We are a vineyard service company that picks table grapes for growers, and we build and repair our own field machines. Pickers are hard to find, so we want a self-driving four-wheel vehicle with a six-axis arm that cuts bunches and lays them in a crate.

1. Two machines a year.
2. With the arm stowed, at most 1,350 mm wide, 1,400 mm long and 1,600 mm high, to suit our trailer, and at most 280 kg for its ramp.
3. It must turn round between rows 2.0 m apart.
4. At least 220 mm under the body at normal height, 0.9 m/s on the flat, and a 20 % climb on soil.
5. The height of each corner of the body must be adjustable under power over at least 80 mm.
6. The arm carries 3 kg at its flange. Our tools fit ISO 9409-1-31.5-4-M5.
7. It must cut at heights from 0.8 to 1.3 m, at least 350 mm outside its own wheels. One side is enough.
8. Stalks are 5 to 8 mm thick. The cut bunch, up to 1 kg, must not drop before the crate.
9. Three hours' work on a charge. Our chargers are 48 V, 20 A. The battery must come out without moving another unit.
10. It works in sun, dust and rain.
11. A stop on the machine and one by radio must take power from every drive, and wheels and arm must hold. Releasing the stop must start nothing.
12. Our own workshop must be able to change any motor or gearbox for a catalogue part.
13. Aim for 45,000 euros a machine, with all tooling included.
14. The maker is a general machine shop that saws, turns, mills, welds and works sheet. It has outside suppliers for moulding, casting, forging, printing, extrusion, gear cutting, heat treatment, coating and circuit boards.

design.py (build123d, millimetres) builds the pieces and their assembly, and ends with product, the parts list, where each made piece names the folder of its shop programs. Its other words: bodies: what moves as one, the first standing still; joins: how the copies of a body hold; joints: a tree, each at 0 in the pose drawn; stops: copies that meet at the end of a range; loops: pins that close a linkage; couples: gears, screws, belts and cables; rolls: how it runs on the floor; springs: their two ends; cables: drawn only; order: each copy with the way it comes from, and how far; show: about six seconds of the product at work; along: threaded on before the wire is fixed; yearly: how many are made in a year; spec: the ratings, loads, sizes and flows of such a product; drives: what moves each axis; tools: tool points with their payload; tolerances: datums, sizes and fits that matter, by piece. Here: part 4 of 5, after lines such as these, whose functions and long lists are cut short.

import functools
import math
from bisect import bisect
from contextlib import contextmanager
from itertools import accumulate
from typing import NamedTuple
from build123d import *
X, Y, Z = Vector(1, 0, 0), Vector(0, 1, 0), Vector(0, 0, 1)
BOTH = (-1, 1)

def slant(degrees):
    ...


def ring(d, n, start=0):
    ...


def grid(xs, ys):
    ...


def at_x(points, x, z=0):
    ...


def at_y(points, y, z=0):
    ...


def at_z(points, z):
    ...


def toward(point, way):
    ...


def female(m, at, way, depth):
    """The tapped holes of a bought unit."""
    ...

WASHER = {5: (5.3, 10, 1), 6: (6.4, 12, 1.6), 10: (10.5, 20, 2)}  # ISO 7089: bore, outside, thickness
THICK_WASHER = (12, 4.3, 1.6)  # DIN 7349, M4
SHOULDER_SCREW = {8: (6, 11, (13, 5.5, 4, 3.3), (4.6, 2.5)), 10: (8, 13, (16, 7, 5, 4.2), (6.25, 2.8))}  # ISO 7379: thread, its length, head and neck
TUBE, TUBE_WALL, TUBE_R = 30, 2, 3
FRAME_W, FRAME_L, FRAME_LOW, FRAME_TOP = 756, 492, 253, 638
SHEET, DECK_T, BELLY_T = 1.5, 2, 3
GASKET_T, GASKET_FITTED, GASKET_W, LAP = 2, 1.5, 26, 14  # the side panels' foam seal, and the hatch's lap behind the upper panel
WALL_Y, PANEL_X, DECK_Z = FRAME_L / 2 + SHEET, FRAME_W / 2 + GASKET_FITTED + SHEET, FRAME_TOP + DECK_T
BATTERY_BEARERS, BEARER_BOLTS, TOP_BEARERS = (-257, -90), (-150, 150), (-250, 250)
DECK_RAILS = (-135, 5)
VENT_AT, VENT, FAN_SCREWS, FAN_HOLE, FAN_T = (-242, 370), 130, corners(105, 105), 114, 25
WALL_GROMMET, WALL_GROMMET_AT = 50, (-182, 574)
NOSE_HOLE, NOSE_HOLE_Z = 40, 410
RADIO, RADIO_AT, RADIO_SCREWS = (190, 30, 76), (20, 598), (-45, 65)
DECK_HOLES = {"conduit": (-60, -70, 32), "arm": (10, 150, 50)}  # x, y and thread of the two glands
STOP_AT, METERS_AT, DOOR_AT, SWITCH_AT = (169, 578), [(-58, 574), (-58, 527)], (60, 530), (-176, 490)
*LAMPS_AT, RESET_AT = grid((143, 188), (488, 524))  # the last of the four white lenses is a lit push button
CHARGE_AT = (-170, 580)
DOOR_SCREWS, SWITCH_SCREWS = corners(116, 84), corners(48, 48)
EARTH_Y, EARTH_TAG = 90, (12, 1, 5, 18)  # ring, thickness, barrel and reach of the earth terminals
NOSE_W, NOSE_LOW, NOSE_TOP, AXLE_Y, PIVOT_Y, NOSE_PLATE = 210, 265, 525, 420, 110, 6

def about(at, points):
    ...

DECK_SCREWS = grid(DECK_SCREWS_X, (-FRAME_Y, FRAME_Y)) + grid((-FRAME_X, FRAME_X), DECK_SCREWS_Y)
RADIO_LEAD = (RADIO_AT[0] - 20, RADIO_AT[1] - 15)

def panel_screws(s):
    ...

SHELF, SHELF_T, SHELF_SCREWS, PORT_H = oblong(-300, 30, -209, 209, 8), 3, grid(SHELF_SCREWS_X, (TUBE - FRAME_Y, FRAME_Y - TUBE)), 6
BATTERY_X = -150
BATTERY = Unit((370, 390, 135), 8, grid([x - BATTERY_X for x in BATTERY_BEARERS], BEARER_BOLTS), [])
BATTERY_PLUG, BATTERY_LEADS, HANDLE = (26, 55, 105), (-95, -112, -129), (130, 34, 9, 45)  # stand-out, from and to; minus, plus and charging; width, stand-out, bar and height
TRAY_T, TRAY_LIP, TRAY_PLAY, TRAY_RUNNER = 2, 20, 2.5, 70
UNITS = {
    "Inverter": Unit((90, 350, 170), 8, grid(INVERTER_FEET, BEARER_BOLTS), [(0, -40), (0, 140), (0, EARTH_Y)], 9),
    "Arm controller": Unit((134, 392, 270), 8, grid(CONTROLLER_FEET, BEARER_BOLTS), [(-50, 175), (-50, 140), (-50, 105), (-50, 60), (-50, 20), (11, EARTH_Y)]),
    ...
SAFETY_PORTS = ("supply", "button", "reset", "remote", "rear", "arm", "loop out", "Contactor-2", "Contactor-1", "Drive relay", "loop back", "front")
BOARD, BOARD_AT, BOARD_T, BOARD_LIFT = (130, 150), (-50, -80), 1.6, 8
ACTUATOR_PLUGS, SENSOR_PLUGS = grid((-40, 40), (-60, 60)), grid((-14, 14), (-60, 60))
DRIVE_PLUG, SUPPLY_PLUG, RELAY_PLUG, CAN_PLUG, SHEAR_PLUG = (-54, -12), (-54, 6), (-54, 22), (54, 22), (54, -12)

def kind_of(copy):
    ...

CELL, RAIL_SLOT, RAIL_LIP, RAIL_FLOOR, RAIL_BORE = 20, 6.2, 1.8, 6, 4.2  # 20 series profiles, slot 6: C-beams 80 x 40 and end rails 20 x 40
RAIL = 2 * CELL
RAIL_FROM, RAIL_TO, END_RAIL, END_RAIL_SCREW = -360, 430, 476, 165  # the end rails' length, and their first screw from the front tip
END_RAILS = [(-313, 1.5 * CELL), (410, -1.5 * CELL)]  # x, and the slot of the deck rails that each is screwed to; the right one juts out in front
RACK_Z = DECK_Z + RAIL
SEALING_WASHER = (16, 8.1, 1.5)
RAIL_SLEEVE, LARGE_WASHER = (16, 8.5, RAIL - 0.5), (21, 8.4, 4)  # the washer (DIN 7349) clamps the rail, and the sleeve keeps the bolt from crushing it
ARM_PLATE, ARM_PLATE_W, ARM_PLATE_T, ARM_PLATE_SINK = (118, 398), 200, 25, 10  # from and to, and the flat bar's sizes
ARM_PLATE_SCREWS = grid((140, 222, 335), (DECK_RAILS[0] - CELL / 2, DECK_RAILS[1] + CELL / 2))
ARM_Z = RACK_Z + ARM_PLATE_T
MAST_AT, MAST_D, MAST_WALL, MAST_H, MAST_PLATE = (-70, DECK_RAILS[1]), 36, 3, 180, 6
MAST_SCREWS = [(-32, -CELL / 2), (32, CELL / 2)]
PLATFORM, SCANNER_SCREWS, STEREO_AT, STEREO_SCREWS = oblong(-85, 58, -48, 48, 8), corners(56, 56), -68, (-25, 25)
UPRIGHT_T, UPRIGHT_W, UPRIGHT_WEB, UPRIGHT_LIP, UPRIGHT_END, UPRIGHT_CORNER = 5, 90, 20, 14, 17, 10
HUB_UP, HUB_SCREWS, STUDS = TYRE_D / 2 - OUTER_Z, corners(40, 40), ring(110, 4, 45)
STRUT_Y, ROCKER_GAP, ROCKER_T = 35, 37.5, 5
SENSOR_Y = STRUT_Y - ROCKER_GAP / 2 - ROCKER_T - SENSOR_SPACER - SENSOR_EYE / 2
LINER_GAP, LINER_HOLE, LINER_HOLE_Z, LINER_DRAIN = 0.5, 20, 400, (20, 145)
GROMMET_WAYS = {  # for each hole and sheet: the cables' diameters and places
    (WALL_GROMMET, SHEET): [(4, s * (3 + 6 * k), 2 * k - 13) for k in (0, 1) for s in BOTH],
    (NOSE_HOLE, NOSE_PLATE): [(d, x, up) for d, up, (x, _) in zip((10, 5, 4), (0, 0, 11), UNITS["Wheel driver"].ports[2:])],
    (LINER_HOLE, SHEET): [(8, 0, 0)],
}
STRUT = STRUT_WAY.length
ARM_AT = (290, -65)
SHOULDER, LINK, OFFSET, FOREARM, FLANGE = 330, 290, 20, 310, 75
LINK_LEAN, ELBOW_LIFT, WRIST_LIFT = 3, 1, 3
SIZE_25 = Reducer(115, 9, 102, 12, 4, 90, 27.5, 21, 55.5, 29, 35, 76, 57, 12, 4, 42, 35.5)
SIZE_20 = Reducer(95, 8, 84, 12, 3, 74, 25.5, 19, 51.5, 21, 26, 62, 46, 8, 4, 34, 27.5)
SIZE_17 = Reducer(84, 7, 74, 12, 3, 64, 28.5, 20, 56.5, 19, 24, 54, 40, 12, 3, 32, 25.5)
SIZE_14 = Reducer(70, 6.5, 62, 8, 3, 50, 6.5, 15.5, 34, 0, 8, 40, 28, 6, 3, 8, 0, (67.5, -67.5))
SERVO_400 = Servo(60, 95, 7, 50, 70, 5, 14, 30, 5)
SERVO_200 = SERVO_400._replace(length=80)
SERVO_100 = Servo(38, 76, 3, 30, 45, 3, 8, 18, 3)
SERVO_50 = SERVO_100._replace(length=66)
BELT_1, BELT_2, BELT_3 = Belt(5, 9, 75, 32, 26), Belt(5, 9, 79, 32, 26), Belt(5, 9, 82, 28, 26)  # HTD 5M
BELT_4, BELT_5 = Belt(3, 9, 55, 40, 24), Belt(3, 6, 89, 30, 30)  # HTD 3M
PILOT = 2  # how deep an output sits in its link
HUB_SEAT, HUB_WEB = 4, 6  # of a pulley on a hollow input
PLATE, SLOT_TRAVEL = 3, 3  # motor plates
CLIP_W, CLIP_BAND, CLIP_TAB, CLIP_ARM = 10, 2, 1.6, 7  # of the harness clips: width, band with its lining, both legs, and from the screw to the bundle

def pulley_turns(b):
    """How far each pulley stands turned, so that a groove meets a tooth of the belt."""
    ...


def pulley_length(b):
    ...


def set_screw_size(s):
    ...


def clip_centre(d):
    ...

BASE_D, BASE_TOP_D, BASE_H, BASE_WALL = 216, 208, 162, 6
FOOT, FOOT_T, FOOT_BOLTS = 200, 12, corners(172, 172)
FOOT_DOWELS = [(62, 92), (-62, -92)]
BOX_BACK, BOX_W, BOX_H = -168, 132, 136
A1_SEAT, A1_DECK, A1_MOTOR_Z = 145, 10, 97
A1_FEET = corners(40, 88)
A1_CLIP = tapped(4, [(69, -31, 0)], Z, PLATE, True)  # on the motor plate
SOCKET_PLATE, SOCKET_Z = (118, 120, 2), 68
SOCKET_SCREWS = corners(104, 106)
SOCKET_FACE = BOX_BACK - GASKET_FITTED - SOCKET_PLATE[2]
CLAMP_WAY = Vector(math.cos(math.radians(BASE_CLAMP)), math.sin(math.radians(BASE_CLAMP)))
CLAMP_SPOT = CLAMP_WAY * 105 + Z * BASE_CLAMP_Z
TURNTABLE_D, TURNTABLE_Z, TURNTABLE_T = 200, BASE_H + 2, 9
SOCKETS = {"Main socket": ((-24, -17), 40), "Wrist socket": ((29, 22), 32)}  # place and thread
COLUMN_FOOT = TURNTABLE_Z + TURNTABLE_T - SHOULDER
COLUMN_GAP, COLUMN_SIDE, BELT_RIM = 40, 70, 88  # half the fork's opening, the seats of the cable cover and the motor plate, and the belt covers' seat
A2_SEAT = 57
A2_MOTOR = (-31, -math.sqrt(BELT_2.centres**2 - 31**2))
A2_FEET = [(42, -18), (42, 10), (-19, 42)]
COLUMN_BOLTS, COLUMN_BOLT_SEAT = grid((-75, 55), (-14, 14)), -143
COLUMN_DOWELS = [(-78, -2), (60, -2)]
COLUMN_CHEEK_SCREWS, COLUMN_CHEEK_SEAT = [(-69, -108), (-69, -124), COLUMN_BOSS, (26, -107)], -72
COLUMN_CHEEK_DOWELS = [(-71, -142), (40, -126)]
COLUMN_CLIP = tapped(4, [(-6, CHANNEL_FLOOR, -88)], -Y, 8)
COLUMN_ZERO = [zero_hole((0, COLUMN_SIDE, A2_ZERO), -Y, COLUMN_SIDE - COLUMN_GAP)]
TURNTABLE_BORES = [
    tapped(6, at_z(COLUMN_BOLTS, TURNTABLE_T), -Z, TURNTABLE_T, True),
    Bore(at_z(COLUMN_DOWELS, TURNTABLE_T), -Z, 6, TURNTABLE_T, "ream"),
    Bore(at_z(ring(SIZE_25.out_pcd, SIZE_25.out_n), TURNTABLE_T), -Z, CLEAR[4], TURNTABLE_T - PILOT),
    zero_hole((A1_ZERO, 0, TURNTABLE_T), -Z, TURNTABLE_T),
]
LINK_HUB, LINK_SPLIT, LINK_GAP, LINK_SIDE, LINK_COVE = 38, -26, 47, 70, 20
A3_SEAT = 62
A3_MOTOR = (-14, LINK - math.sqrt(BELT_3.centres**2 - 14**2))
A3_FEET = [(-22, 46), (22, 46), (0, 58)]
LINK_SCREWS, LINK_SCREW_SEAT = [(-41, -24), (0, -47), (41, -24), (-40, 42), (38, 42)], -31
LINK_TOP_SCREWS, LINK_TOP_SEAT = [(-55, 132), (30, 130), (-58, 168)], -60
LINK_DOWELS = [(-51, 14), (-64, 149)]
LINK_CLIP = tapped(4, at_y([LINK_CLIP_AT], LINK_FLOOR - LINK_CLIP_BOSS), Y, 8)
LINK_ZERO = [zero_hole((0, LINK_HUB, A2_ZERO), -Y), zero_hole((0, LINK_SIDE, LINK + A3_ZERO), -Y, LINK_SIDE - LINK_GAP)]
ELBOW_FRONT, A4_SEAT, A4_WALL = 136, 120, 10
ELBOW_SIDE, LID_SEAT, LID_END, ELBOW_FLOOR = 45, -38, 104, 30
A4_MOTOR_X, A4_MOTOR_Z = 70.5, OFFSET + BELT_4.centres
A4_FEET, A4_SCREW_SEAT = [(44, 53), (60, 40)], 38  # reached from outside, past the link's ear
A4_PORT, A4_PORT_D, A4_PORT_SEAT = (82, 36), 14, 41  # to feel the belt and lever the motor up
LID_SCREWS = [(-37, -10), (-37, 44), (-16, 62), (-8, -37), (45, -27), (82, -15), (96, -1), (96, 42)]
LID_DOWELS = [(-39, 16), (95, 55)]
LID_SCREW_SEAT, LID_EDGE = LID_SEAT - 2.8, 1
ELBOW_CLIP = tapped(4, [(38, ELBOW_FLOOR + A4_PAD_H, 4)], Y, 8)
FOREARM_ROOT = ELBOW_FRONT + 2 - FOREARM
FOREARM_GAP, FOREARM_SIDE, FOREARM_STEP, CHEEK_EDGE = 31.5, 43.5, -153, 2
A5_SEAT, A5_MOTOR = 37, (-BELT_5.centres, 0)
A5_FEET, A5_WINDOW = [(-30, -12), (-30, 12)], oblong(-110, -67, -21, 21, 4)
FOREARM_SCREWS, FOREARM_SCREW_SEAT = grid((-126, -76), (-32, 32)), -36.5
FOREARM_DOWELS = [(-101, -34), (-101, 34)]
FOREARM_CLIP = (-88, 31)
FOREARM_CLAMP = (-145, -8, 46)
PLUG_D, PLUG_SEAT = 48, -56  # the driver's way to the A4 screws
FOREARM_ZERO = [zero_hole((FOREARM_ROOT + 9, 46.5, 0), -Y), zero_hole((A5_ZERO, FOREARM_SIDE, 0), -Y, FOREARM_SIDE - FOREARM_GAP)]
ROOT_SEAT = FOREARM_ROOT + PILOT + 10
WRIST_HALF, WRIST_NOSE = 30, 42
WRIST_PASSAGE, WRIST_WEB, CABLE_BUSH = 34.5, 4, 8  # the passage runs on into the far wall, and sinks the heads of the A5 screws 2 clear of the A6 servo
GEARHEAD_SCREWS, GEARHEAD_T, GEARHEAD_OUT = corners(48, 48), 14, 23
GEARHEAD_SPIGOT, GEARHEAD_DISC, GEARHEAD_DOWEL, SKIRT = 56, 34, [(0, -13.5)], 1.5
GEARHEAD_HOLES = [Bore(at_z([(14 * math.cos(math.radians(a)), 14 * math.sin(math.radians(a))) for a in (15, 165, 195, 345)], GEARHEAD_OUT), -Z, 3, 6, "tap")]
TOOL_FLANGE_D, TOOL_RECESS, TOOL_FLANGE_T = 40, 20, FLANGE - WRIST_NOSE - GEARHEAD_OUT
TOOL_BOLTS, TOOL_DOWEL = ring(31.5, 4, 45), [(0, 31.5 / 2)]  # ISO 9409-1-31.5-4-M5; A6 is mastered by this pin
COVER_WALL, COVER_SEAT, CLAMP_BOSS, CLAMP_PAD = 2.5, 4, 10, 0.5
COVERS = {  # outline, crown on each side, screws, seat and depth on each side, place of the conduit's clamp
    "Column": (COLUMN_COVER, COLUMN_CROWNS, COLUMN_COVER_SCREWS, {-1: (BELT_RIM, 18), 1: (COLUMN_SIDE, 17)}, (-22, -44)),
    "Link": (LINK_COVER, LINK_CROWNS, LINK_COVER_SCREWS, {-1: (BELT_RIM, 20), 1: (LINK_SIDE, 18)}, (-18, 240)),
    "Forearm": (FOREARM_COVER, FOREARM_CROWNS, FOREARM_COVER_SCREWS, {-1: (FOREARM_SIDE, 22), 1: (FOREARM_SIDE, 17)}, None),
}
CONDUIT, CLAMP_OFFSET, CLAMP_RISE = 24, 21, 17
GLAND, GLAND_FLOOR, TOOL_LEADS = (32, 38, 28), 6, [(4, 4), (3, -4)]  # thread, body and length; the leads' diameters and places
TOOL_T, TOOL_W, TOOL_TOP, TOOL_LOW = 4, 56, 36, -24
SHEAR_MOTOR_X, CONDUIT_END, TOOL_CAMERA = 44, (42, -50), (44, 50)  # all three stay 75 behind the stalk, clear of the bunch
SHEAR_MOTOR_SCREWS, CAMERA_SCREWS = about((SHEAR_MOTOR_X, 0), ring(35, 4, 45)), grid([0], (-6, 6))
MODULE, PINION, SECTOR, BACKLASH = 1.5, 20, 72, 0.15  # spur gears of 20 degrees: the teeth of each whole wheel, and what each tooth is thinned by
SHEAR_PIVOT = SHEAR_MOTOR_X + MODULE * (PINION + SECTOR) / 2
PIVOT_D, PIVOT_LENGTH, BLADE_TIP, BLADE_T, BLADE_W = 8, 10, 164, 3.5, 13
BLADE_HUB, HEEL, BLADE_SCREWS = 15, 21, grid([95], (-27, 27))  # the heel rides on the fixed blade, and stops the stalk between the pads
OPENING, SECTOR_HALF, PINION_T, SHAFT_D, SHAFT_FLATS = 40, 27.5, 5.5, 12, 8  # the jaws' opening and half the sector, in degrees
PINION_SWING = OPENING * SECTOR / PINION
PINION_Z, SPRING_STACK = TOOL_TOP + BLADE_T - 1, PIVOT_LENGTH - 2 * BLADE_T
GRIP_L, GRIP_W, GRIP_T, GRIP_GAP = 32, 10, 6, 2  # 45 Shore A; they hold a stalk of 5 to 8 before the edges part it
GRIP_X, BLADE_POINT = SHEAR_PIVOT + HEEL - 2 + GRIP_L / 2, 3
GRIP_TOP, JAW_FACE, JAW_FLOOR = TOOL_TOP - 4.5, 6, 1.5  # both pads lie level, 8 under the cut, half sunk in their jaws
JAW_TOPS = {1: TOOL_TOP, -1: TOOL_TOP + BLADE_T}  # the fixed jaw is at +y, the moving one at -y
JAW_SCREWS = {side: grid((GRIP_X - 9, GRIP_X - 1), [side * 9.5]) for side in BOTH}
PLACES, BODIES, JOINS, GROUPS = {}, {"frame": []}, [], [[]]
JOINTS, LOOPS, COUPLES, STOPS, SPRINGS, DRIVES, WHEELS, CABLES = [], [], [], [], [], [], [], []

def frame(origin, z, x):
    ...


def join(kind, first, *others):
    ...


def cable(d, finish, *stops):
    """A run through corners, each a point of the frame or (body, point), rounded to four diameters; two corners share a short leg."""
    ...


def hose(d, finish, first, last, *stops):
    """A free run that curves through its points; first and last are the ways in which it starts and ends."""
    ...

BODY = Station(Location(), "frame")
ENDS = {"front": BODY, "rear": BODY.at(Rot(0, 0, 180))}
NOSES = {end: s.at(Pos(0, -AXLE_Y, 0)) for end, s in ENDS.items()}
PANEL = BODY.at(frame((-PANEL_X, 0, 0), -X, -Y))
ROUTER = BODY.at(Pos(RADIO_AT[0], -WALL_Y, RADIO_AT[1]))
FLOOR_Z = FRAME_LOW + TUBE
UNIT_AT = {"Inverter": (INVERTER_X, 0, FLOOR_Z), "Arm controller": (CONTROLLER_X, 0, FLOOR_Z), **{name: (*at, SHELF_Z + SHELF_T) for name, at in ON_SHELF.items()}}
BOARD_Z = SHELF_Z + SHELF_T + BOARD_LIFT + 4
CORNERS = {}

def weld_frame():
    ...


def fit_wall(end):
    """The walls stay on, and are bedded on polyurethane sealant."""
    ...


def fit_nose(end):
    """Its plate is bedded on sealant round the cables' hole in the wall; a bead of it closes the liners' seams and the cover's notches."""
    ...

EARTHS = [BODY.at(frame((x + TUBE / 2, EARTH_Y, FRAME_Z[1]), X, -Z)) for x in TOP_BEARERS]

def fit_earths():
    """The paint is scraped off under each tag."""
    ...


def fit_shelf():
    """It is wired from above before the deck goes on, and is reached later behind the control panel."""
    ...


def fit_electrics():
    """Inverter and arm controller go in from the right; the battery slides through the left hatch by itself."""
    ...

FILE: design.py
def fit_panels():
    for side, tube in zip(BOTH, ("Side tube-1", "Side tube-2")):
        join("glue", tube, BODY.put("Side gasket", frame((side * FRAME_W / 2, 0, 0), X * side, Y * side), Z, 400))  # self-adhesive
    flip = lambda points: [(-y, z) for y, z in points]
    with BODY.aside("control panel", -X, 90):
        panel = BODY.put("Control panel", frame((-PANEL_X, 0, 0), X, Y))
        for piece, at in (("Stop button", [STOP_AT]), ("Reset button", [RESET_AT]), ("Lamp", LAMPS_AT)):
            PANEL.set(piece, at_z(flip(at), 0), Z, 60)
            PANEL.set("Panel nut M22", at_z(flip(at), -SHEET), -Z, 60)
        join("snap", panel, *(PANEL.put("Meter", Pos(*at), Z, 30) for at in flip(METERS_AT)))
        door, switch = PANEL.at(Pos(*flip([DOOR_AT])[0])), PANEL.at(Pos(*flip([SWITCH_AT])[0]))
        door.put("Fuse box", travel=70)
        door.screw("Button", "M4x6", at_z(DOOR_SCREWS, -SHEET), -Z)
        knob = switch.at(body="main switch")
        unit = switch.step([switch.copy("Main switch"), knob.copy("Main switch knob")], Z, 80)
        knob.hinge("main switch", switch, (0, 0, 0), Z, range=[0, 90], holds_by=unit)
        switch.screw("Button", "M4x8", at_z(SWITCH_SCREWS, -SHEET), -Z)
    for side in BOTH:
        face = frame((side * (PANEL_X - SHEET), 0, 0), X * side, Y * side)
        if side > 0:
            with BODY.aside("side panel", X, 60):
                BODY.put("Side panel", face, X)
                BODY.set("Charge socket", [(PANEL_X, *CHARGE_AT)], X)
                BODY.set("Panel nut M22", [(PANEL_X - SHEET, *CHARGE_AT)], -X)
        with BODY.aside(f"{'left' if side < 0 else 'right'} hatch", None, path=[-Z * (LAP + 2), X * side * 8, -Z * 190]):
            join("glue", BODY.put("Battery hatch", face, X * side), BODY.put("Lap strip", face * Pos(0, 0, -SHEET), -X * side))
        BODY.screw("Tapping", "4.2x13", at_x(panel_screws(1) + panel_screws(-1), side * PANEL_X), X * side)


def slot_nuts(points, z, reach):
    for p in sorted(points):
        BODY.put("Slot nut", Pos(*p, z - RAIL_LIP), X, reach - p[0] + 20)


def fit_deck():
    """The deck is bedded on polyurethane sealant, round its rim and round the rails' bolts."""
    with BODY.aside("deck", Z, 40):
        BODY.put("Deck", Pos(0, 0, FRAME_TOP))
        for gland, (x, y, m) in zip(("Conduit gland", "Deck gland"), DECK_HOLES.values()):
            BODY.put(gland, Pos(x, y, DECK_Z), travel=20)
            BODY.set(f"Panel nut M{m}", [(x, y, FRAME_TOP)], -Z)
    BODY.screw("Tapping", "4.2x13", at_z(DECK_SCREWS, DECK_Z), Z)
    for y in DECK_RAILS:
        BODY.put("Deck rail", Pos(RAIL_FROM, y, DECK_Z + RAIL / 2))
    slot_nuts([(x, y + slot) for x, slot in END_RAILS for y in DECK_RAILS] + about(MAST_AT, MAST_SCREWS) + ARM_PLATE_SCREWS, RACK_Z, RAIL_TO)
    bolts = grid(TOP_BEARERS, DECK_RAILS)
    BODY.set("Rail sleeve", at_z(bolts, DECK_Z), Z, RAIL + 5)
    BODY.set("Large washer M8", at_z(bolts, RACK_Z), Z)
    BODY.screw("Button", "M8x90", at_z(bolts, RACK_Z + LARGE_WASHER[2]), Z)
    BODY.set("Sealing washer", at_z(bolts, FRAME_TOP - TUBE), -Z, 16)
    BODY.set("Lock nut M8", at_z(bolts, FRAME_TOP - TUBE - SEALING_WASHER[2]), -Z, 16)
    for x, slot in END_RAILS:
        tip, z, seats = DECK_RAILS[0] + slot - END_RAIL_SCREW, RACK_Z + CELL, [(x, y + slot) for y in DECK_RAILS]
        rail = BODY.put("End rail", frame((x, tip, z), Z, Y))
        BODY.set("Washer M5", at_z(seats, z + CELL - RAIL_FLOOR), Z)
        BODY.screw("Cap", "M5x40", at_z(seats, z + CELL - RAIL_FLOOR + WASHER[5][2]), Z)
        for y, way in ((tip, -Y), (tip + END_RAIL, Y)):
            join("press", rail, BODY.put("Rail cap", frame((x, y, z), way, X), way, 20))
    BODY.put("Arm plate", Pos(0, 0, RACK_Z))
    BODY.screw("Cap", "M5x20", at_z(ARM_PLATE_SCREWS, ARM_Z - ARM_PLATE_SINK), Z)


MAST = BODY.at(Pos(*MAST_AT, RACK_Z))
PLATFORM_Z = MAST_PLATE + MAST_H


def fit_mast():
    top = PLATFORM_Z + MAST_PLATE
    with MAST.aside("mast", Z, 40):
        foot = MAST.put("Mast foot")
        join("weld", MAST.put("Mast", Pos(0, 0, MAST_PLATE)), foot, MAST.put("Platform", Pos(0, 0, PLATFORM_Z)))  # TIG
        MAST.put("Stereo camera", Pos(STEREO_AT, 0, PLATFORM_Z), -Z, 30)
        MAST.screw("Button", "M5x12", at_z(grid([STEREO_AT], STEREO_SCREWS), top), Z)
        MAST.step([MAST.copy(f"Scanner {part}", Pos(0, 0, top)) for part in ("base", "window", "cap")], Z, 30)
        MAST.screw("Button", "M5x12", at_z(SCANNER_SCREWS, PLATFORM_Z), -Z)
    for p in at_z(MAST_SCREWS, MAST_PLATE):
        MAST.set("Washer M5", [p], Z)
        GROUPS[-1].append({"put": [MAST.copy("Button screw M5x12", Pos(*p) * Pos(0, 0, WASHER[5][2]))], "path": [[0, 0, 50], [math.copysign(120, p[0]), 0, 0]]})


ARM = BODY.at(Pos(*ARM_AT, ARM_Z))
COLUMN = ARM.at(Pos(0, 0, SHOULDER), "column")
UPPER_ARM = COLUMN.at(Rot(0, LINK_LEAN, 0), "link")
ELBOW = UPPER_ARM.at(Pos(0, 0, LINK) * Rot(0, -ELBOW_LIFT, 0), "elbow")
FORE = ELBOW.at(Pos(FOREARM, 0, OFFSET), "forearm")
HAND = FORE.at(Rot(0, -WRIST_LIFT, 0), "wrist")
TOOL = HAND.at(Pos(FLANGE, 0, 0), "tool")
BLADE = TOOL.at(body="blade")
AXES = {  # reducer, its ratio, belt, motor, range from the pose, rated and peak N m, degrees a second
    "A1": ("25", SIZE_25, 100, BELT_1, "400", SERVO_400, [-170, 170], 87, 204, 300),
    "A2": ("25", SIZE_25, 100, BELT_2, "400", SERVO_400, [-104 - LINK_LEAN, 124 - LINK_LEAN], 87, 204, 300),
    "A3": ("20", SIZE_20, 80, BELT_3, "200", SERVO_200, [-200 + ELBOW_LIFT, 60 + ELBOW_LIFT], 34, 74, 400),
    "A4": ("17", SIZE_17, 50, BELT_4, "100", SERVO_100, [-180, 180], 16, 34, 460),
    "A5": ("14", SIZE_14, 80, BELT_5, "100", SERVO_100, [-120 + WRIST_LIFT, 120 + WRIST_LIFT], 10, 30, 480),
}


class Drive:
    """One belt-driven axis: place is the reducer's on the fixed link, motor the servo's."""

    def __init__(self, axis, fixed, moving, place, motor, turn=0):
        self.axis, self.fixed = axis, fixed
        self.size, self.r, ratio, self.b, self.watts, self.s, span, rated, peak, speed = AXES[axis]
        self.unit, self.case = fixed.at(place), fixed.at(motor)
        plane = self.r.low + HUB_SEAT - pulley_length(self.b) / 2 if self.r.bore else self.r.low + 5.25
        shaft = (place.inverse() * motor).position
        self.belt = self.unit.at(Pos(0, 0, plane) * Rot(0, 0, math.degrees(math.atan2(shaft.Y, shaft.X))))
        driven, driver = pulley_turns(self.b)
        self.input = self.belt.at(Rot(0, 0, driven), f"{axis} input")
        self.rotor = self.belt.at(Pos(self.b.centres, 0, 0) * Rot(0, 0, driver), f"{axis} rotor")
        flipped = self.case.way(Z).dot(self.unit.way(Z)) < 0
        self.output = self.unit.at(Rot(0, 0, turn), moving.body)
        self.reducer = [self.unit.copy(f"Reducer {self.size} housing"), self.output.copy(f"Reducer {self.size} output"), self.input.copy(f"Reducer {self.size} input", Pos(0, 0, -plane))]
        self.servo = [self.case.copy(f"Servo {self.watts} case"), self.rotor.copy(f"Servo {self.watts} rotor", Pos(0, 0, shaft.Z - plane) * Rot(180 * flipped, 0, 0))]
        self.output.hinge(axis, fixed, (0, 0, 0), Z, range=span)
        self.input.hinge(f"{axis} input", fixed, (0, 0, 0), Z)
        self.rotor.hinge(f"{axis} rotor", fixed, (0, 0, 0), Z)
        COUPLES.append({"follows": f"{axis} input", "drive": axis, "ratio": -ratio, "between": [self.reducer[2], self.reducer[1]], "unit": True})
        DRIVES.append({"joint": axis, "by": self.servo, "rated": rated, "peak": peak, "speed": speed, "brake": True})

    def keyed_pulley(self, s, out, kind="Pulley"):
        m, length = set_screw_size(self.s)
        pulley = s.put(f"{kind} {self.b.driver}", way=out, travel=40)
        s.set(f"Set screw M{m}x{length}", [(-self.s.shaft / 2 - length, 0, 0)], -X, length + 6)
        return pulley

    def fit_reducer(self, out, length, pulley_first=False):
        """out: the side from which it goes in, along its own z."""
        if pulley_first:
            with self.unit.aside(f"{self.axis} reducer", Z * out, 80):
                self.unit.step(self.reducer, Z, 10)
                self.fit_pulley()
        else:
            self.unit.step(self.reducer, Z * out, 70)
        self.unit.screw("Cap", f"M{self.r.m}x{length}", at_z(ring(self.r.pcd, self.r.n), self.r.flange * (out > 0)), Z * out)

    def fit_pulley(self):
        if not self.r.bore:
            self.driven = self.keyed_pulley(self.input, -Z, "Plain pulley")
            return
        self.driven = self.input.put(f"Hub pulley {self.b.driven}", way=-Z, travel=20)
        self.input.screw("Cap", "M3x10", at_z(ring(self.r.in_pcd, 6), pulley_length(self.b) / 2 - HUB_SEAT - HUB_WEB), -Z)

    def screw_output(self, wall, length):
        self.output.screw("Cap", f"M{self.r.out_m}x{length}", at_z(ring(self.r.out_pcd, self.r.out_n), self.r.out_z + wall), Z)

    def fit_motor(self, plate, place, way, travel=None, path=None, with_belt=False):
        with self.fixed.aside(f"{self.axis} motor", way, travel, path):
            self.case.step(self.servo, Z, 10)
            self.case.step([self.fixed.copy(plate, place)], Z, 40)
            self.case.screw("Button", f"M{self.s.m}x{10 if self.s.m > 3 else 8}", at_z(ring(self.s.pcd, 4, 45), PLATE), Z)
            self.driver = self.keyed_pulley(self.rotor, Z * round(self.case.way(Z).dot(self.unit.way(Z))))
            if with_belt:
                self.fit_belt()

    def fit_belt(self):
        """An endless belt, hooked over the free end of the motor's pulley; the driven one has no flanges, and enters it from the side."""
        self.loop = self.belt.copy(f"{self.axis} belt")
        GROUPS[-1].append({"put": [self.loop], "in_place": "wound"})

    def couple(self):
        COUPLES.append({"follows": f"{self.axis} rotor", "drive": f"{self.axis} input", "between": [self.driver, self.driven], "belt": self.loop})


def side_motor(at, seat):
    return frame((at[0], -seat, at[1]), -Y, X)


def fit_side_drive(d, plate, feet, screw):
    place = d.fixed.place.inverse() * d.case.place
    d.fit_pulley()
    d.fit_motor(plate, place, -Y, d.s.length + 10)
    d.case.screw("Button", screw, at_z(feet, PLATE), Z)
    d.fit_belt()


def fit_bearing(name, fork, link, y, host):
    """It is pressed onto the trunnion by its inner ring, and goes into the fork with its link."""
    outer, inner = fork.copy(f"{name} bearing outer", toward(y, Y)), fork.at(body=link.body).copy(f"{name} bearing inner", toward(y, Y))
    fork.step([outer, inner], Y, 40)
    join("press", inner, host)


def dowels(s, host, d, length, points, out):
    """The second of a pair is a diamond pin."""
    first, *second = (Vector(p) - out * (length / 2 + 0.5) for p in points)
    join("press", host, *s.set(f"Dowel {d}x{length}", [first], out, 12), *(s.put(f"Diamond pin {d}x{length}", frame(p, out, first - p), out, 12) for p in second))

def fit_arm():
    """The column's foot, the cheeks, the lid and the gearhead are bedded on liquid gasket."""
    motor = Pos(-BELT_1.centres, 0, A1_MOTOR_Z)
    a1 = Drive("A1", ARM, COLUMN, Pos(0, 0, A1_SEAT), motor)
    dowels(ARM, "Arm plate-1", 6, 12, at_z(FOOT_DOWELS, 0), Z)
    with ARM.aside("arm base", Z, 40):
        base = ARM.put("Arm base")
        a1.fit_reducer(1, 16)
        a1.fit_pulley()
        a1.fit_motor("A1 motor plate", motor, -Z, 130, with_belt=True)
        a1.case.screw("Cap", "M5x12", at_z(A1_FEET, 0), -Z)
        fit_clip("Base", a1.case, 14, frame(A1_CLIP.at[0], -Z, -Y), "M4x6")
        join("glue", base, ARM.put("Socket gasket", frame((BOX_BACK, 0, SOCKET_Z), -X, Y), -X, 20))  # self-adhesive
        back = ARM.at(frame((SOCKET_FACE, 0, SOCKET_Z), X, Y))
        with back.aside("socket plate", -Z, 30):
            back.put("Socket plate")
            for name, (at, m) in SOCKETS.items():
                back.set(name, at_z([at], 0), -Z)
                back.set(f"Panel nut M{m}", at_z([at], SOCKET_PLATE[2]), Z)
        back.screw("Button", "M4x10", at_z(SOCKET_SCREWS, 0), -Z)
    ARM.screw("Cap", "M8x20", at_z(FOOT_BOLTS, FOOT_T - 2), Z)

    join("glue", base, ARM.put("A1 seal", Pos(0, 0, BASE_H)))
    table = ARM.at(Pos(0, 0, TURNTABLE_Z), COLUMN.body)
    with table.aside("turntable", Z, 60):  # its pins are pressed in while it lies flat on the press's bed
        disc = table.put("Turntable")
        dowels(COLUMN, disc, 6, 12, at_z(COLUMN_DOWELS, COLUMN_FOOT), Z)
    a1.screw_output(TURNTABLE_T - PILOT, 12)
    join("press", disc, table.put("A1 liner", Pos(0, 0, TURNTABLE_T), travel=90))
    column = COLUMN.put("Column")
    COLUMN.screw("Cap", "M6x22", at_z(COLUMN_BOLTS, COLUMN_BOLT_SEAT), Z)
    dowels(COLUMN, column, 6, 12, at_y(COLUMN_CHEEK_DOWELS, -COLUMN_GAP), -Y)
    with UPPER_ARM.aside("link", -Y, 130):
        link = UPPER_ARM.put("Link")
        fit_bearing("Shoulder", COLUMN, UPPER_ARM, (0, COLUMN_GAP + 2, 0), link)
    dowels(UPPER_ARM, link, 6, 10, at_y(LINK_DOWELS, LINK_SPLIT), -Y)

    a2 = Drive("A2", COLUMN, UPPER_ARM, frame((0, -A2_SEAT, 0), Y, X), side_motor(A2_MOTOR, COLUMN_SIDE), LINK_LEAN)
    a3 = Drive("A3", UPPER_ARM, ELBOW, frame((0, -A3_SEAT, LINK), Y, X), side_motor(A3_MOTOR, LINK_SIDE), -ELBOW_LIFT)
    a4 = Drive("A4", ELBOW, FORE, frame((A4_SEAT, 0, OFFSET), X, Y), frame((A4_MOTOR_X, 0, A4_MOTOR_Z), X, Y))
    a5 = Drive("A5", FORE, HAND, frame((0, -A5_SEAT - SIZE_14.flange, 0), Y, X), side_motor(A5_MOTOR, FOREARM_SIDE), -WRIST_LIFT)
    with ELBOW.aside("elbow", -Y, 130):
        elbow = ELBOW.put("Elbow")
        fit_bearing("Elbow", UPPER_ARM, ELBOW, (0, LINK_GAP + 2, LINK), elbow)
        a4.fit_motor("A4 motor bracket", Location(), None, path=[-Z * 20, -X * 10, -Y * 90])
        ELBOW.set("Thick washer M4", at_y(A4_FEET, A4_SCREW_SEAT), Y)
        ELBOW.screw("Cap", "M4x16", at_y(A4_FEET, A4_SCREW_SEAT + THICK_WASHER[2]), Y)
        a4.fit_belt()  # through the empty nose, with the bracket at the slack end of its slots
        a4.fit_reducer(1, 12, True)  # its pulley slides into the belt, which is then tensioned from outside
        join("press", elbow, *ELBOW.set("Port plug", at_y([A4_PORT], A4_PORT_SEAT), Y))
        dowels(ELBOW, elbow, 4, 12, at_y(LID_DOWELS, LID_SEAT), -Y)
    fit_clip("Link", UPPER_ARM, 12, frame(LINK_CLIP.at[0], -Y, -X))
    fit_clip("Elbow", ELBOW, 10, frame(ELBOW_CLIP.at[0], -Y, -Z))
    ELBOW.put("Elbow lid", way=-Y)
    ELBOW.screw("Cap", "M4x12", at_y(LID_SCREWS, LID_SCREW_SEAT), -Y)
    with UPPER_ARM.aside("link cheek", -Y, 70):
        UPPER_ARM.put("Link cheek", way=-Y)
        a3.fit_reducer(1, 14)
    UPPER_ARM.screw("Cap", "M5x16", at_y(LINK_SCREWS, LINK_SCREW_SEAT), -Y)
    UPPER_ARM.screw("Cap", "M5x45", at_y(LINK_TOP_SCREWS, LINK_TOP_SEAT), -Y)
    a3.screw_output(ELBOW_SIDE + LID_SEAT - PILOT, 10)
    fit_side_drive(a3, "A3 motor plate", A3_FEET, "M5x12")
    with COLUMN.aside("column cheek", -Y, 70):
        COLUMN.put("Column cheek", way=-Y)
        a2.fit_reducer(1, 16)
    COLUMN.screw("Cap", "M5x45", at_y(COLUMN_CHEEK_SCREWS, COLUMN_CHEEK_SEAT), -Y)
    a2.screw_output(LINK_HUB - PILOT + LINK_SPLIT, 16)
    fit_side_drive(a2, "A2 motor plate", A2_FEET, "M5x12")

    forearm = FORE.put("Forearm", way=X, travel=30)
    a4.screw_output(ROOT_SEAT - FOREARM_ROOT - PILOT, 14)
    join("press", forearm, FORE.put("A4 liner", toward((ROOT_SEAT, 0, 0), X), X, 220))
    join("snap", forearm, *FORE.set("Hole plug", [(PLUG_SEAT, 0, 0)], X))
    with HAND.aside("wrist", -Y, 100):
        wrist = HAND.put("Wrist")
        fit_bearing("Wrist", FORE, HAND, (0, FOREARM_GAP + 1.5, 0), wrist)
    dowels(FORE, forearm, 4, 12, at_y(FOREARM_DOWELS, -FOREARM_GAP), -Y)
    FORE.put("Forearm cheek", way=-Y)
    FORE.screw("Cap", "M4x12", at_y(FOREARM_SCREWS, FOREARM_SCREW_SEAT), -Y)
    a5.fit_reducer(-1, 12)
    a5.screw_output(WRIST_WEB, 8)
    fit_side_drive(a5, "A5 motor plate", A5_FEET, "M4x10")
    for drive in (a1, a2, a3, a4, a5):
        drive.couple()

    nose = HAND.at(frame((WRIST_NOSE, 0, 0), X, Y))
    rotor, out = nose.at(body="A6 rotor"), nose.at(body=TOOL.body)
    with nose.aside("A6 drive", Z, 80):
        servo = nose.step([nose.copy("Servo 50 case"), rotor.copy("Servo 50 rotor")], Z, 10)
        gear = nose.step([nose.copy("Gearhead housing"), out.copy("Gearhead output"), rotor.copy("Gearhead input")], Z, 30)
        nose.screw("Cap", "M3x18", at_z(ring(SERVO_50.pcd, 4, 45), GEARHEAD_T), Z)
    nose.screw("Cap", "M4x20", at_z(GEARHEAD_SCREWS, GEARHEAD_T), Z)
    with out.aside("tool flange", Z, 60):  # its pins are pressed in over an anvil; the rear one then slides into the gearhead
        flange = out.put("Tool flange", Pos(0, 0, GEARHEAD_OUT))
        dowels(TOOL, flange, 5, 10, at_x(TOOL_DOWEL, 0), X)
        dowels(out, flange, 3, 8, at_z(GEARHEAD_DOWEL, GEARHEAD_OUT), -Z)
    out.screw("Cap", "M3x10", [(x, y, z + TOOL_FLANGE_T - 4) for x, y, z in GEARHEAD_HOLES[0].at], Z)
    out.hinge("A6", HAND, (0, 0, 0), Z, range=[-350, 350])
    rotor.hinge("A6 rotor", HAND, (0, 0, 0), Z)
    COUPLES.append({"follows": "A6 rotor", "drive": "A6", "ratio": -50, "between": [gear[2], gear[1]], "unit": True})
    DRIVES.append({"joint": "A6", "by": servo, "rated": 5.4, "peak": 18, "speed": 700, "brake": True})

    fit_clip("Column", COLUMN, 14, frame(COLUMN_CLIP.at[0], Y, X))
    fit_clip("Forearm", FORE, 9, frame(at_y([FOREARM_CLIP], FOREARM_SIDE)[0], Y, -Z))
    join("press", wrist, *HAND.set("Cable bush", [(0, WRIST_HALF - CABLE_BUSH / 2, 0)], Y))
    for s, host, hole in ((table, disc, TURNTABLE_BORES[-1]), (COLUMN, column, COLUMN_ZERO[-1]), (UPPER_ARM, link, LINK_ZERO[-1]), (FORE, forearm, FOREARM_ZERO[-1])):
        join("press", host, *s.set("Gauge plug", hole.at, -hole.way))  # once the axes are mastered
    for name, s in (("Column", COLUMN), ("Link", UPPER_ARM), ("Forearm", FORE)):
        _, _, screws, sizes, clamp = COVERS[name]
        for side, kind, host in ((-1, "belt", f"{name} cheek-1"), (1, "cable", f"{name}-1")):
            seat = sizes[side][0]
            join("glue", host, s.put(f"{name} gasket", frame((0, side * seat + GASKET_T * (side > 0), 0), -Y, X), Y * side, 45))  # self-adhesive
            s.put(f"{name} {kind} cover", way=Y * side)
            s.screw("Cap", "M4x10", at_y(screws, side * (seat + COVER_SEAT)), Y * side)
        if clamp:
            fit_clamp(name, s, frame((clamp[0], -sum(sizes[-1]) - CLAMP_PAD, clamp[1]), -Y, X), "Tapping", "4.2x13")
    fit_clamp("Base", ARM, frame(CLAMP_SPOT, CLAMP_WAY, -Z), "Button", "M4x10")
    fit_clamp("Forearm", FORE, frame(FOREARM_CLAMP, Z, -Y), "Button", "M4x10")


CLAMPS, CLIPS = {}, {}


def fit_clip(name, s, d, place, size="M4x8"):
    clip, (x, z) = s.at(place), clip_centre(d)
    clip.put(f"Cable clip {d}", travel=20)
    clip.screw("Button", size, [(0, 0, CLIP_TAB)], Z)
    CLIPS[name] = clip.at(Pos(x, 0, z))


def fit_clamp(name, s, place, kind, size):
    clamp = s.at(place)
    clamp.put("Conduit clamp", travel=20)
    clamp.screw(kind, size, [(0, 0, 3)], Z)
    CLAMPS[name] = clamp.at(Pos(CLAMP_OFFSET, 0, CLAMP_RISE))


def fit_shears():
    under, upper, pivot = TOOL_TOP - TOOL_T, TOOL_TOP + BLADE_T, [(SHEAR_PIVOT, 0)]
    spindle = TOOL.at(Pos(SHEAR_MOTOR_X, 0, 0) * Rot(0, 0, 180 / PINION), "pinion")
    TOOL.put("Tool bracket", way=X)
    TOOL.screw("Button", "M5x12", at_x(TOOL_BOLTS, TOOL_T), X)
    motor = TOOL.step([TOOL.copy("Shear motor", Pos(SHEAR_MOTOR_X, 0, under)), spindle.copy("Shear motor shaft", Pos(0, 0, under))], -Z, 30)
    TOOL.screw("Button", "M3x8", at_z(SHEAR_MOTOR_SCREWS, TOOL_TOP), Z)
    TOOL.put("Tool camera", Pos(*TOOL_CAMERA, under), -Z, 30)
    TOOL.screw("Button", "M3x8", at_z(about(TOOL_CAMERA, CAMERA_SCREWS), TOOL_TOP), Z)
    TOOL.put("Conduit end", frame((*CONDUIT_END, under), -Z, X), -Z, 20)
    TOOL.set("Panel nut M32", at_z([CONDUIT_END], TOOL_TOP), Z)
    with TOOL.aside("blades", Z, 40):
        TOOL.put("Fixed blade", Pos(0, 0, TOOL_TOP))
        blade = BLADE.put("Moving blade", Pos(0, 0, upper))
        TOOL.set("Disc springs", at_z(pivot, upper + BLADE_T), Z)
        TOOL.set("Shoulder screw 8x10", at_z(pivot, TOOL_TOP), Z, 25)
        TOOL.set("Washer M6", at_z(pivot, TOOL_TOP), -Z)
        TOOL.set("Lock nut M6", at_z(pivot, TOOL_TOP - WASHER[6][2]), -Z)
        for side, s, name in ((1, TOOL, "Fixed jaw"), (-1, BLADE, "Moving jaw")):
            with s.aside(name.lower(), -Z, 30):
                join("glue", s.put(name), s.put("Grip pad", Pos(GRIP_X, side * (GRIP_GAP + GRIP_W) / 2, GRIP_TOP), -Y * side, 15))
            s.screw("Button", "M3x8", at_z(JAW_SCREWS[side], JAW_TOPS[side] + BLADE_T), Z)
    TOOL.bolt("Button", 5, 16, at_z(BLADE_SCREWS, upper), Z, BLADE_T + TOOL_T)
    pinion = spindle.put("Pinion", Pos(0, 0, PINION_Z), travel=20)
    spindle.set("Thick washer M4", [(0, 0, PINION_Z + PINION_T)], Z)
    spindle.screw("Button", "M4x8", [(0, 0, PINION_Z + PINION_T + THICK_WASHER[2])], Z)
    spindle.hinge("shears", TOOL, (0, 0, PINION_Z), Z, range=[0, PINION_SWING])
    BLADE.hinge("blade pivot", TOOL, (SHEAR_PIVOT, 0, upper), Z)
    COUPLES.append({"follows": "blade pivot", "drive": "shears", "ratio": -PINION / SECTOR, "between": [blade, pinion]})
    DRIVES.append({"joint": "shears", "by": motor, "rated": 8, "peak": 15, "speed": 90})  # at the pinion


weld_frame()
for end in ENDS:
    fit_wall(end)
    fit_nose(end)
fit_earths()
fit_shelf()
fit_deck()
fit_electrics()
fit_panels()
fit_mast()
fit_arm()
fit_shears()


RED, DARK, GREY, PALE, PATCH, SERVO_LEAD = "red rubber", "black rubber", "#9aa0ab rubber", "#dfe3ea rubber", "#1678d8 rubber", "orange rubber"
EARTH = "#8fbf26 rubber"
WIRE_WAY = WALL_Y - 31  # between the shelf and a wall


def port(name, k):
    u, (x, y, z) = UNITS[kind_of(name)], UNIT_AT[name]
    return Vector(x + u.ports[k][0], y + u.ports[k][1], z + u.size[2] + PORT_H)


def safety(name):
    return port("Safety relay", SAFETY_PORTS.index(name))


def plug(at):
    return Vector(BOARD_AT[0] + at[0], BOARD_AT[1] + at[1], BOARD_Z + BOARD_T)


def over(p, z):
    return Vector(p.X, p.Y, z)


def bridge(d, finish, a, b, z):
    cable(d, finish, a, over(a, z), over(b, z), b)


def behind(at, depth, dy=0, dz=0):
    """A terminal on the back of a device in the control panel."""
    return Vector(depth - PANEL_X, at[0] + dy, at[1] + dz)


def fuse_way(k):
    return behind(DOOR_AT, 55, 24 * (k % 4) - 36, 40 - 22 * (k // 4))


def from_panel(d, finish, a, b, z):
    cable(d, finish, a, a + X * 30, Vector(a.X + 90, a.Y, z), over(b, z), b)


def wire_power():
    minus, plus, charge = (Vector(BATTERY_X - (BATTERY.size[0] + BATTERY_PLUG[0]) / 2, y, FLOOR_Z + TRAY_T + BATTERY_PLUG[2]) for y in BATTERY_LEADS)
    bridge(8, RED, plus, port("Main fuse", 1), 540)
    bridge(8, DARK, minus, port("Bus bar", 0), 552)
    for b, dy, z in ((port("Main fuse", 0), -12, 565), (port("Contactor-1", 0), 0, 585)):
        a = behind(SWITCH_AT, 62, dy, 12 if dy else -2)
        cable(8, RED, a, a + X * (70 if dy else 105), over(a + X * (70 if dy else 105), z), over(b, z), b)
    bridge(8, RED, port("Contactor-1", 1), port("Contactor-2", 1), 575)
    bridge(8, RED, port("Contactor-2", 0), port("Bus bar", 3), 550)
    a, b = behind(SWITCH_AT, 62, 14, -10), fuse_way(7)
    cable(4, RED, a, a + X * 22, Vector(a.X + 22, b.Y, b.Z), b)
    from_panel(4, RED, fuse_way(7) - Z * 14, port("Converter", 0), 598)
    bridge(4, DARK, port("Bus bar", 4), port("Converter", 2), 560)
    b = Vector(PANEL_X - 8, *CHARGE_AT)
    cable(8, DARK, charge, over(charge, 598), Vector(-270, b.Y, 598), Vector(170, b.Y, b.Z), b)
    left, right = (tag.point((EARTH_TAG[3], 0, EARTH_TAG[2] / 2)) for tag in EARTHS)
    bridge(4, EARTH, left, port("Inverter", 2), 540)
    cable(4, EARTH, right, port("Arm controller", 5))
    a, b = port("Bus bar", 1), port("Inverter", 0)
    bridge(10, DARK, a, b, 578)
    a, b = port("Inverter", 1), port("Arm controller", 0)
    cable(8, GREY, a, over(a, 595), Vector(-60, 190, 595), over(b, 595), b)


def wire_controls():
    from_panel(6, GREY, fuse_way(0), port("Converter", 1), 590)
    from_panel(4, GREY, fuse_way(1), port("Computer", 0), 602)
    from_panel(4, GREY, fuse_way(1) - Z * 8, plug(SUPPLY_PLUG), 550)
    from_panel(5, GREY, fuse_way(2), port("Drive relay", 0), 560)
    bridge(5, GREY, port("Drive relay", 1), plug(DRIVE_PLUG), 535)
    bridge(4, GREY, port("Computer", 1), plug(CAN_PLUG), 570)
    bridge(5, PATCH, port("Computer", 4), port("Arm controller", 4), 592)
    for k, (at, depth) in enumerate([(at, 42) for at in LAMPS_AT] + [(at, 22) for at in METERS_AT]):
        a, b = behind(DOOR_AT, 55, 40 - 16 * k, -40), behind(at, depth)
        cable(4, GREY, a, a + X * (20 + 5 * k), Vector(a.X + 20 + 5 * k, b.Y, b.Z), b)
    for k, s in enumerate(ENDS.values()):
        a, fan = fuse_way(4 + k), s.point((VENT_AT[0], 12 - FRAME_L / 2, VENT_AT[1] + 60))
        turn = Vector(a.X + 36, fan.Y * 0.87, 578)
        cable(4, GREY, a, a + X * 36, turn, *([Vector(fan.X - 60, turn.Y, 578)] if k else []), over(fan, 540), fan)
    a, b = fuse_way(6), Vector(RADIO_LEAD[0] - 3, -WALL_Y, RADIO_LEAD[1])
    cable(4, GREY, a, a + X * 50, Vector(-230, -60, 603), Vector(b.X, -170, 603), b + Y * 40, b)


def wire_stop():
    """Each of the three switching units has a coil lead of its own; their read-back contacts lie in one loop."""
    from_panel(4, GREY, fuse_way(3), safety("supply"), 572)
    from_panel(5, RED, behind(STOP_AT, 48), safety("button"), 582)
    from_panel(4, RED, behind(RESET_AT, 48), safety("reset"), 545)
    a, b = safety("remote"), Vector(RADIO_LEAD[0] + 3, -WALL_Y, RADIO_LEAD[1])
    cable(4, RED, a, over(a, 576), Vector(b.X, -150, 576), b + Y * 40, b)
    for name, z in (("Contactor-1", 566), ("Contactor-2", 540), ("Drive relay", 544)):
        bridge(4, RED, safety(name), port(name, 2), z)
    loop = [safety("loop out"), *(port(name, 3) + Y * dy for name in ("Contactor-2", "Contactor-1", "Drive relay") for dy in (3, -3)), safety("loop back")]
    for a, b, z in zip(loop[::2], loop[1::2], (531, 531, 528, 528)):
        bridge(4, GREY, a, b, z)
    bridge(4, RED, safety("arm"), port("Arm controller", 3), 584)
    bridge(4, RED, safety("arm") - Y * 5, plug(RELAY_PLUG), 562)


def wire_nose(end):
    """Supply, CAN and safe torque off."""
    s, nose, lid = ENDS[end], NOSES[end], NOSE_LOW + TUBE + SHEET + UNITS["Wheel driver"].size[2] + PORT_H
    feeds = (port("Bus bar", 2 if end == "front" else 5), DARK, 586), (port("Computer", 2) + X * (4 if end == "front" else -4), GREY, 596), (safety(end), RED, 556)
    for (x, y), (d, _, up), (b, finish, z) in zip(UNITS["Wheel driver"].ports[2:], GROMMET_WAYS[NOSE_HOLE, NOSE_PLATE], feeds):
        cable(d, finish, nose(x, y, lid), nose(x, y, NOSE_HOLE_Z + up), s(x, -WIRE_WAY, NOSE_HOLE_Z + up), s(x, -WIRE_WAY, z), over(b, z), b)


def wire_corner(name):
    c, upright, actuator, piston, side = CORNERS[name]
    end = name.split()[0]
    s, nose, y = ENDS[end], NOSES[end], -1 if end == "front" else 1
    lid, x = NOSE_LOW + TUBE + SHEET + UNITS["Wheel driver"].size[2] + PORT_H, UNITS["Wheel driver"].ports[1][0]
    cable(8, DARK, c(x, 0, lid), c(x, 0, LINER_HOLE_Z), c(150, 0, LINER_HOLE_Z), c(235, 0, 330), upright(-16, 0, 85), upright(-16, 0, HUB_UP), upright(UPRIGHT_WEB + 1, 0, HUB_UP))

    def inward(k, plugs):
        _, u, v = GROMMET_WAYS[WALL_GROMMET, SHEET][2 * k + (side > 0)]
        x, z, b = WALL_GROMMET_AT[0] + u, WALL_GROMMET_AT[1] + v, plug(plugs[2 * (side * y < 0) + (y > 0)])
        level = 548 + 5 * k + 2.5 * side
        return [s(x, -WALL_Y - 50, z), s(x, 42 - WALL_Y - 5 * k, z), s(-120, 42 - WALL_Y - 5 * k, level), over(b, level), b]

    motor = nose.place.inverse() * actuator.place * Pos(-39, 0, 200)
    top = 716 + 3 * side
    cable(4, PALE, actuator(-39, 0, 176), actuator(-39, 0, 200), nose(motor.position.X + side * 8, motor.position.Y + 12, top), s(-60 + 10 * side, -WALL_Y - 50, top), s(WALL_GROMMET_AT[0] + 9 * side, -WALL_Y - 50, 640), *inward(1, ACTUATOR_PLUGS))
    gauge = SENSOR_Y - STRUT_Y
    cable(4, DARK, piston(-7, gauge, STRUT - 45), piston(-40, gauge, STRUT - 45), c(150, -35, 545), c(20, -35, 545), s(20 * side, -WALL_Y - 50, 540 + 3 * side), s(WALL_GROMMET_AT[0] + 60, -WALL_Y - 50, 540 + 3 * side), *inward(0, SENSOR_PLUGS))


def wire_deck():
    x, y, _ = DECK_HOLES["arm"]
    for k, name, d, reach, lane in ((1, "Main socket", 10, 50, 10), (2, "Wrist socket", 8, 30, -10)):
        a, ((v, w), _) = port("Arm controller", k), SOCKETS[name]
        b = ARM.point((SOCKET_FACE - reach, v, SOCKET_Z + w))
        way = [Vector(x, y + lane, 740), Vector(-45, 60, 725), Vector(-20, b.Y, b.Z)] if k == 1 else [Vector(x, y + lane, 722), Vector(-40, 50, 722), Vector(-20, -12, 775), b - X * 50]
        cable(d, PALE, a, over(a, 595), Vector(x, y + lane, 595), *way, b)
    a, b = MAST.point((STEREO_AT + 16, 30, PLATFORM_Z - 15)), port("Computer", 3)
    cable(4, DARK, a, a + X * 30, Vector(-70, 62, 720), Vector(x - 12, y, 712), Vector(x - 12, y, 580), over(b, 580), b)
    lid = RADIO_AT[1] + RADIO[2] / 2
    hose(6, DARK, X, -X, MAST(62, -22, PLATFORM_Z + MAST_PLATE + 15), (45, -75, 830), (110, -160, 775), (218, -225, 735), (250, -275, 670), (215, -275, 600), ROUTER(RADIO[0] / 2, -RADIO[1] / 2, -10))
    coil = lambda x, y, z, r, angles, drift: [(x + r * math.cos(a := math.radians(t)), y + drift * k, z + r * math.sin(a)) for k, t in enumerate(angles)]
    near = coil(88, -268, 770, 78, range(0, 630, 45), 1.5)
    far = coil(92, 20, 758, 44, range(270, 630, 60), 3)
    hose(5, PATCH, Z, -Z, (70, -262, lid), (100, -268, 690), *near, (30, -190, 716), (20, -60, 708), (45, 5, 708), *far, (85, 70, 712), (44, 126, 714), (x + 12, y, 684), (x + 12, y, 668), (x + 12, y, 632), (x + 12, y, 620), (42, 132, 590), port("Computer", 3) + Y * 4)


LEADS = {"A2": 6, "A3": 6, "A4": 4.5, "A5": 4.5, "A6": 4.5}  # hybrid robot cable, for 360 degrees of twist a metre
LANES = ([(3, -2.8), (-3, -2.8), (-4.4, 2.2), (0, 4.2), (4.4, 2.2)], [(0, -3), (-3.6, 0.8), (0, 3.6), (3.6, 0.8)], ring(5.2, 3), ring(4.5, 2), [(0, 0)])  # of the leads that pass A1, A2, A3, A4 and A5


def lane(stops, u, v):
    """The corners of a lead that lies at u, v in its bundle."""
    ways = [(b - a).normalized() for (_, a), (_, b) in zip(stops, stops[1:])]
    across = Plane(origin=(0, 0, 0), z_dir=ways[0])
    off, out = across.x_dir * u + across.y_dir * v, []
    for (body, p), back, on in zip(stops, ways[:1] + ways, ways + ways[-1:]):
        mitre = off - back * (off.dot(on) / (1 + back.dot(on)))
        off = mitre - on * mitre.dot(on)
        out.append((body, p + mitre))
    return out

def wire_arm():
    """Each link has a clip that grips the harness; between two clips a coil or loop winds up with the joint, and each plug has a free tail behind its clip."""
    main, wrist = (Vector(SOCKET_FACE + 8, u, SOCKET_Z + v) for (u, v), _ in SOCKETS.values())
    cable(6, SERVO_LEAD, ARM(main + Vector(0, -12, -9)), ARM(-142, -39, 40), ARM(-104, -54, 16), ARM(-98, -28, 14))
    grip = lambda name, y: CLIPS[name](0, y, 0)
    coil = lambda s, y, r, angles, z=0: [s((p := slant(a) * r).X, y, p.Y + z) for a in angles]
    spiral = [ARM((p := slant(a) * 70).X, p.Y, 84 - 14 * k) for k, a in enumerate(range(-60, 200, 60))]
    stretches = [
        [grip("Base", 6), grip("Base", -26), *spiral, ARM(3, -6, 26), ARM(0, 0, 110), COLUMN(3.5, 0, -158), COLUMN(10, 0, -124), COLUMN(8, 66, -126), grip("Column", -6)],
        [COLUMN(9, 68, -60), *coil(COLUMN, 77, 34, (-25, 45, 115, 185)), COLUMN(8, 77, -21), UPPER_ARM(-8, 16, -14), grip("Link", -6)],
        [UPPER_ARM(-10, 20, 120), UPPER_ARM(-12, 20, 160), UPPER_ARM(-12, 76, 160), *coil(UPPER_ARM, 76, 30, (-35, 35, 105, 175), LINK), UPPER_ARM(2, 76, LINK - 16), ELBOW(-2, 25, -8), grip("Elbow", 6)],
        [ELBOW(69, 25, -8), ELBOW(69, -27, -4), ELBOW(-30, -27, 4), ELBOW(-30, 8, 16), ELBOW(50, 0, OFFSET), FORE(-121, 0, -3), FORE(-121, 53, -16), FORE(-118, 50, 19.5), grip("Forearm", -6)],
        [FORE(-16, 47.5, 19.5), FORE(-16, 48, -18), FORE(-54, 51, -18), FORE(-54, 55, 18), FORE(29, 47.5, 19.5), FORE(29, 47.5, -16), FORE(0, 48, 0), HAND(0, SERVO_50.side / 2, 0)],
    ]
    tails = [
        [COLUMN(8, 70, -54), COLUMN(-34, 77, -54), COLUMN(-28, 77, -126), COLUMN(-28, SERVO_400.length - COLUMN_SIDE, -126)],
        [UPPER_ARM(-8, 12, 100), UPPER_ARM(-10, 3, A3_MOTOR[1] - 28)],
        [ELBOW(63, 25, -6), ELBOW(63, -12, 4), ELBOW(4, -12, 4), ELBOW(2, -8, A4_MOTOR_Z - 17)],
        [FORE(-63, 51, 19.5), FORE(-63, 53, -12), FORE(-96, 54, -10), FORE(-96, SERVO_100.length - FOREARM_SIDE, -8)],
        [],
    ]
    for k, d in enumerate(LEADS.values()):
        if d > 5:
            a = main + Vector(0, -14, 7 * k - 1)
            way = [ARM(a), ARM(-140, -43, a.Z), ARM(-84, -45, 84 + 3 * k)]
        else:
            a = wrist + Vector(0, 10, 5 * k - 20)
            way = [ARM(a), ARM(-140, 41, a.Z - 3), ARM(-76, 42, a.Z - 8), ARM(-78, -45, a.Z)]
        way += [stop for joint in range(k + 1) for stop in lane(stretches[joint], *LANES[joint][k - joint])]
        cable(d, SERVO_LEAD, *way, *tails[k])


def wire_tool():
    x, y, _ = DECK_HOLES["conduit"]
    under, clamp = TOOL_TOP - TOOL_T, lambda name: [CLAMPS[name](0, s * 8, 0) for s in BOTH]
    rack = [(x, y, FRAME_TOP - 12), (x, y, DECK_Z + 22), (x, y, DECK_Z + 30), (-22, -133, 784), (148, -207, 769), (216, -187, 770), *clamp("Base"), (420, -137, 734), (482, -131, 723), (565, -197, 797), (488, -256, 874), (349, -226, 884), COLUMN(43, -152, -148)]
    climb = [*clamp("Column"), UPPER_ARM(22, -124, 70), *clamp("Link"), UPPER_ARM(4, -124, 314), ELBOW(48, -95, 68), ELBOW(112, -44, 86)]
    wrist = [*clamp("Forearm"), FORE(-92, -58, 56), FORE(-66, -126, -20), TOOL(-96, -136, -80), TOOL(-20, -96, -98), TOOL(*CONDUIT_END, under - GLAND[2] - 6), TOOL(*CONDUIT_END, under - GLAND_FLOOR)]
    hose(CONDUIT, GREY, Z, TOOL.way(Z), *rack, *climb, *wrist)  # corrugated conduit, with the leads of shears and camera in it; drawn smooth
    mouth = Vector(x, y, FRAME_TOP - 12)
    cable(5, DARK, mouth + X * 4, over(mouth + X * 4, 590), over(plug(SHEAR_PLUG), 590), plug(SHEAR_PLUG))
    b = port("Computer", 2) + Y * 5
    cable(4, DARK, mouth - X * 4, over(mouth - X * 4, 600), over(b, 600), b)
    (x, y), z, ((motor, u), (camera, v)) = CONDUIT_END, TOOL_TOP + 4, TOOL_LEADS
    cable(motor, DARK, TOOL(x + u, y, z), TOOL(x + u, y, z + 16), TOOL(8, y + 8, z + 16), TOOL(8, y + 8, -18), TOOL(SHEAR_MOTOR_X - 12, -13.5, -18))
    cable(camera, DARK, TOOL(x + v, y, z), TOOL(x + v, y, z + 10), TOOL(24, -20, z + 14), TOOL(12, TOOL_CAMERA[1], z + 6), TOOL(12, TOOL_CAMERA[1], 14), TOOL(TOOL_CAMERA[0] - 12, TOOL_CAMERA[1], 14))


wire_power()
wire_controls()
wire_stop()
for end in ENDS:
    wire_nose(end)
for name in CORNERS:
    wire_corner(name)
wire_deck()
wire_arm()
wire_tool()

STEEL, STRONG_STEEL, GALVANISED, STAINLESS = "mild steel S235", "structural steel S355", "galvanised steel DX51D", "stainless steel 304"
ALLOY, SHEET_ALLOY, CAST = "aluminium 6061-T6", "aluminium 5052-H32", "aluminium A356"
WHITE, BLUE, ORANGE, GREEN, BLACK, ZINC = "#f1f1ee paint", "#1260c4 paint", "#fb6a14 paint", "#0fa36e paint", "black plastic", "zinc steel"


def copies(name, piece):
    return [place * piece for place in PLACES[name]]


def made(name, material, finish):
    return {"folder": name.lower().replace(" ", "_"), "material": material, "finish": finish}


def bought(name, material, finish, grams=None, **more):
    return {"bought": name, "material": material, "finish": finish, **({"grams": grams} if grams else {}), **more}


def male(m, at, way, length):
    return [{**thread, "male": True} for thread in female(m, at, way, length)]


def heights(mm):
    return {f"{name} height": mm for name in CORNERS}


def arm_pose(*angles):
    return {f"A{k}": angle for k, angle in enumerate(angles, 1)}


HOME, AT_BUNCH, AT_CRATE = arm_pose(0, 0, 0, 0, 0, 0), arm_pose(-60, 25, -60, 40, 35, -40), arm_pose(110, 35, 10, 0, -45, 0)


def pin_threads(d):
    m, thread, _, (_, gap) = SHOULDER_SCREW[d]
    return male(m, [(0, 0, -gap)], -Z, thread - gap)


DOWEL_ZONE = 0.03  # the dowel holes' tolerance of position
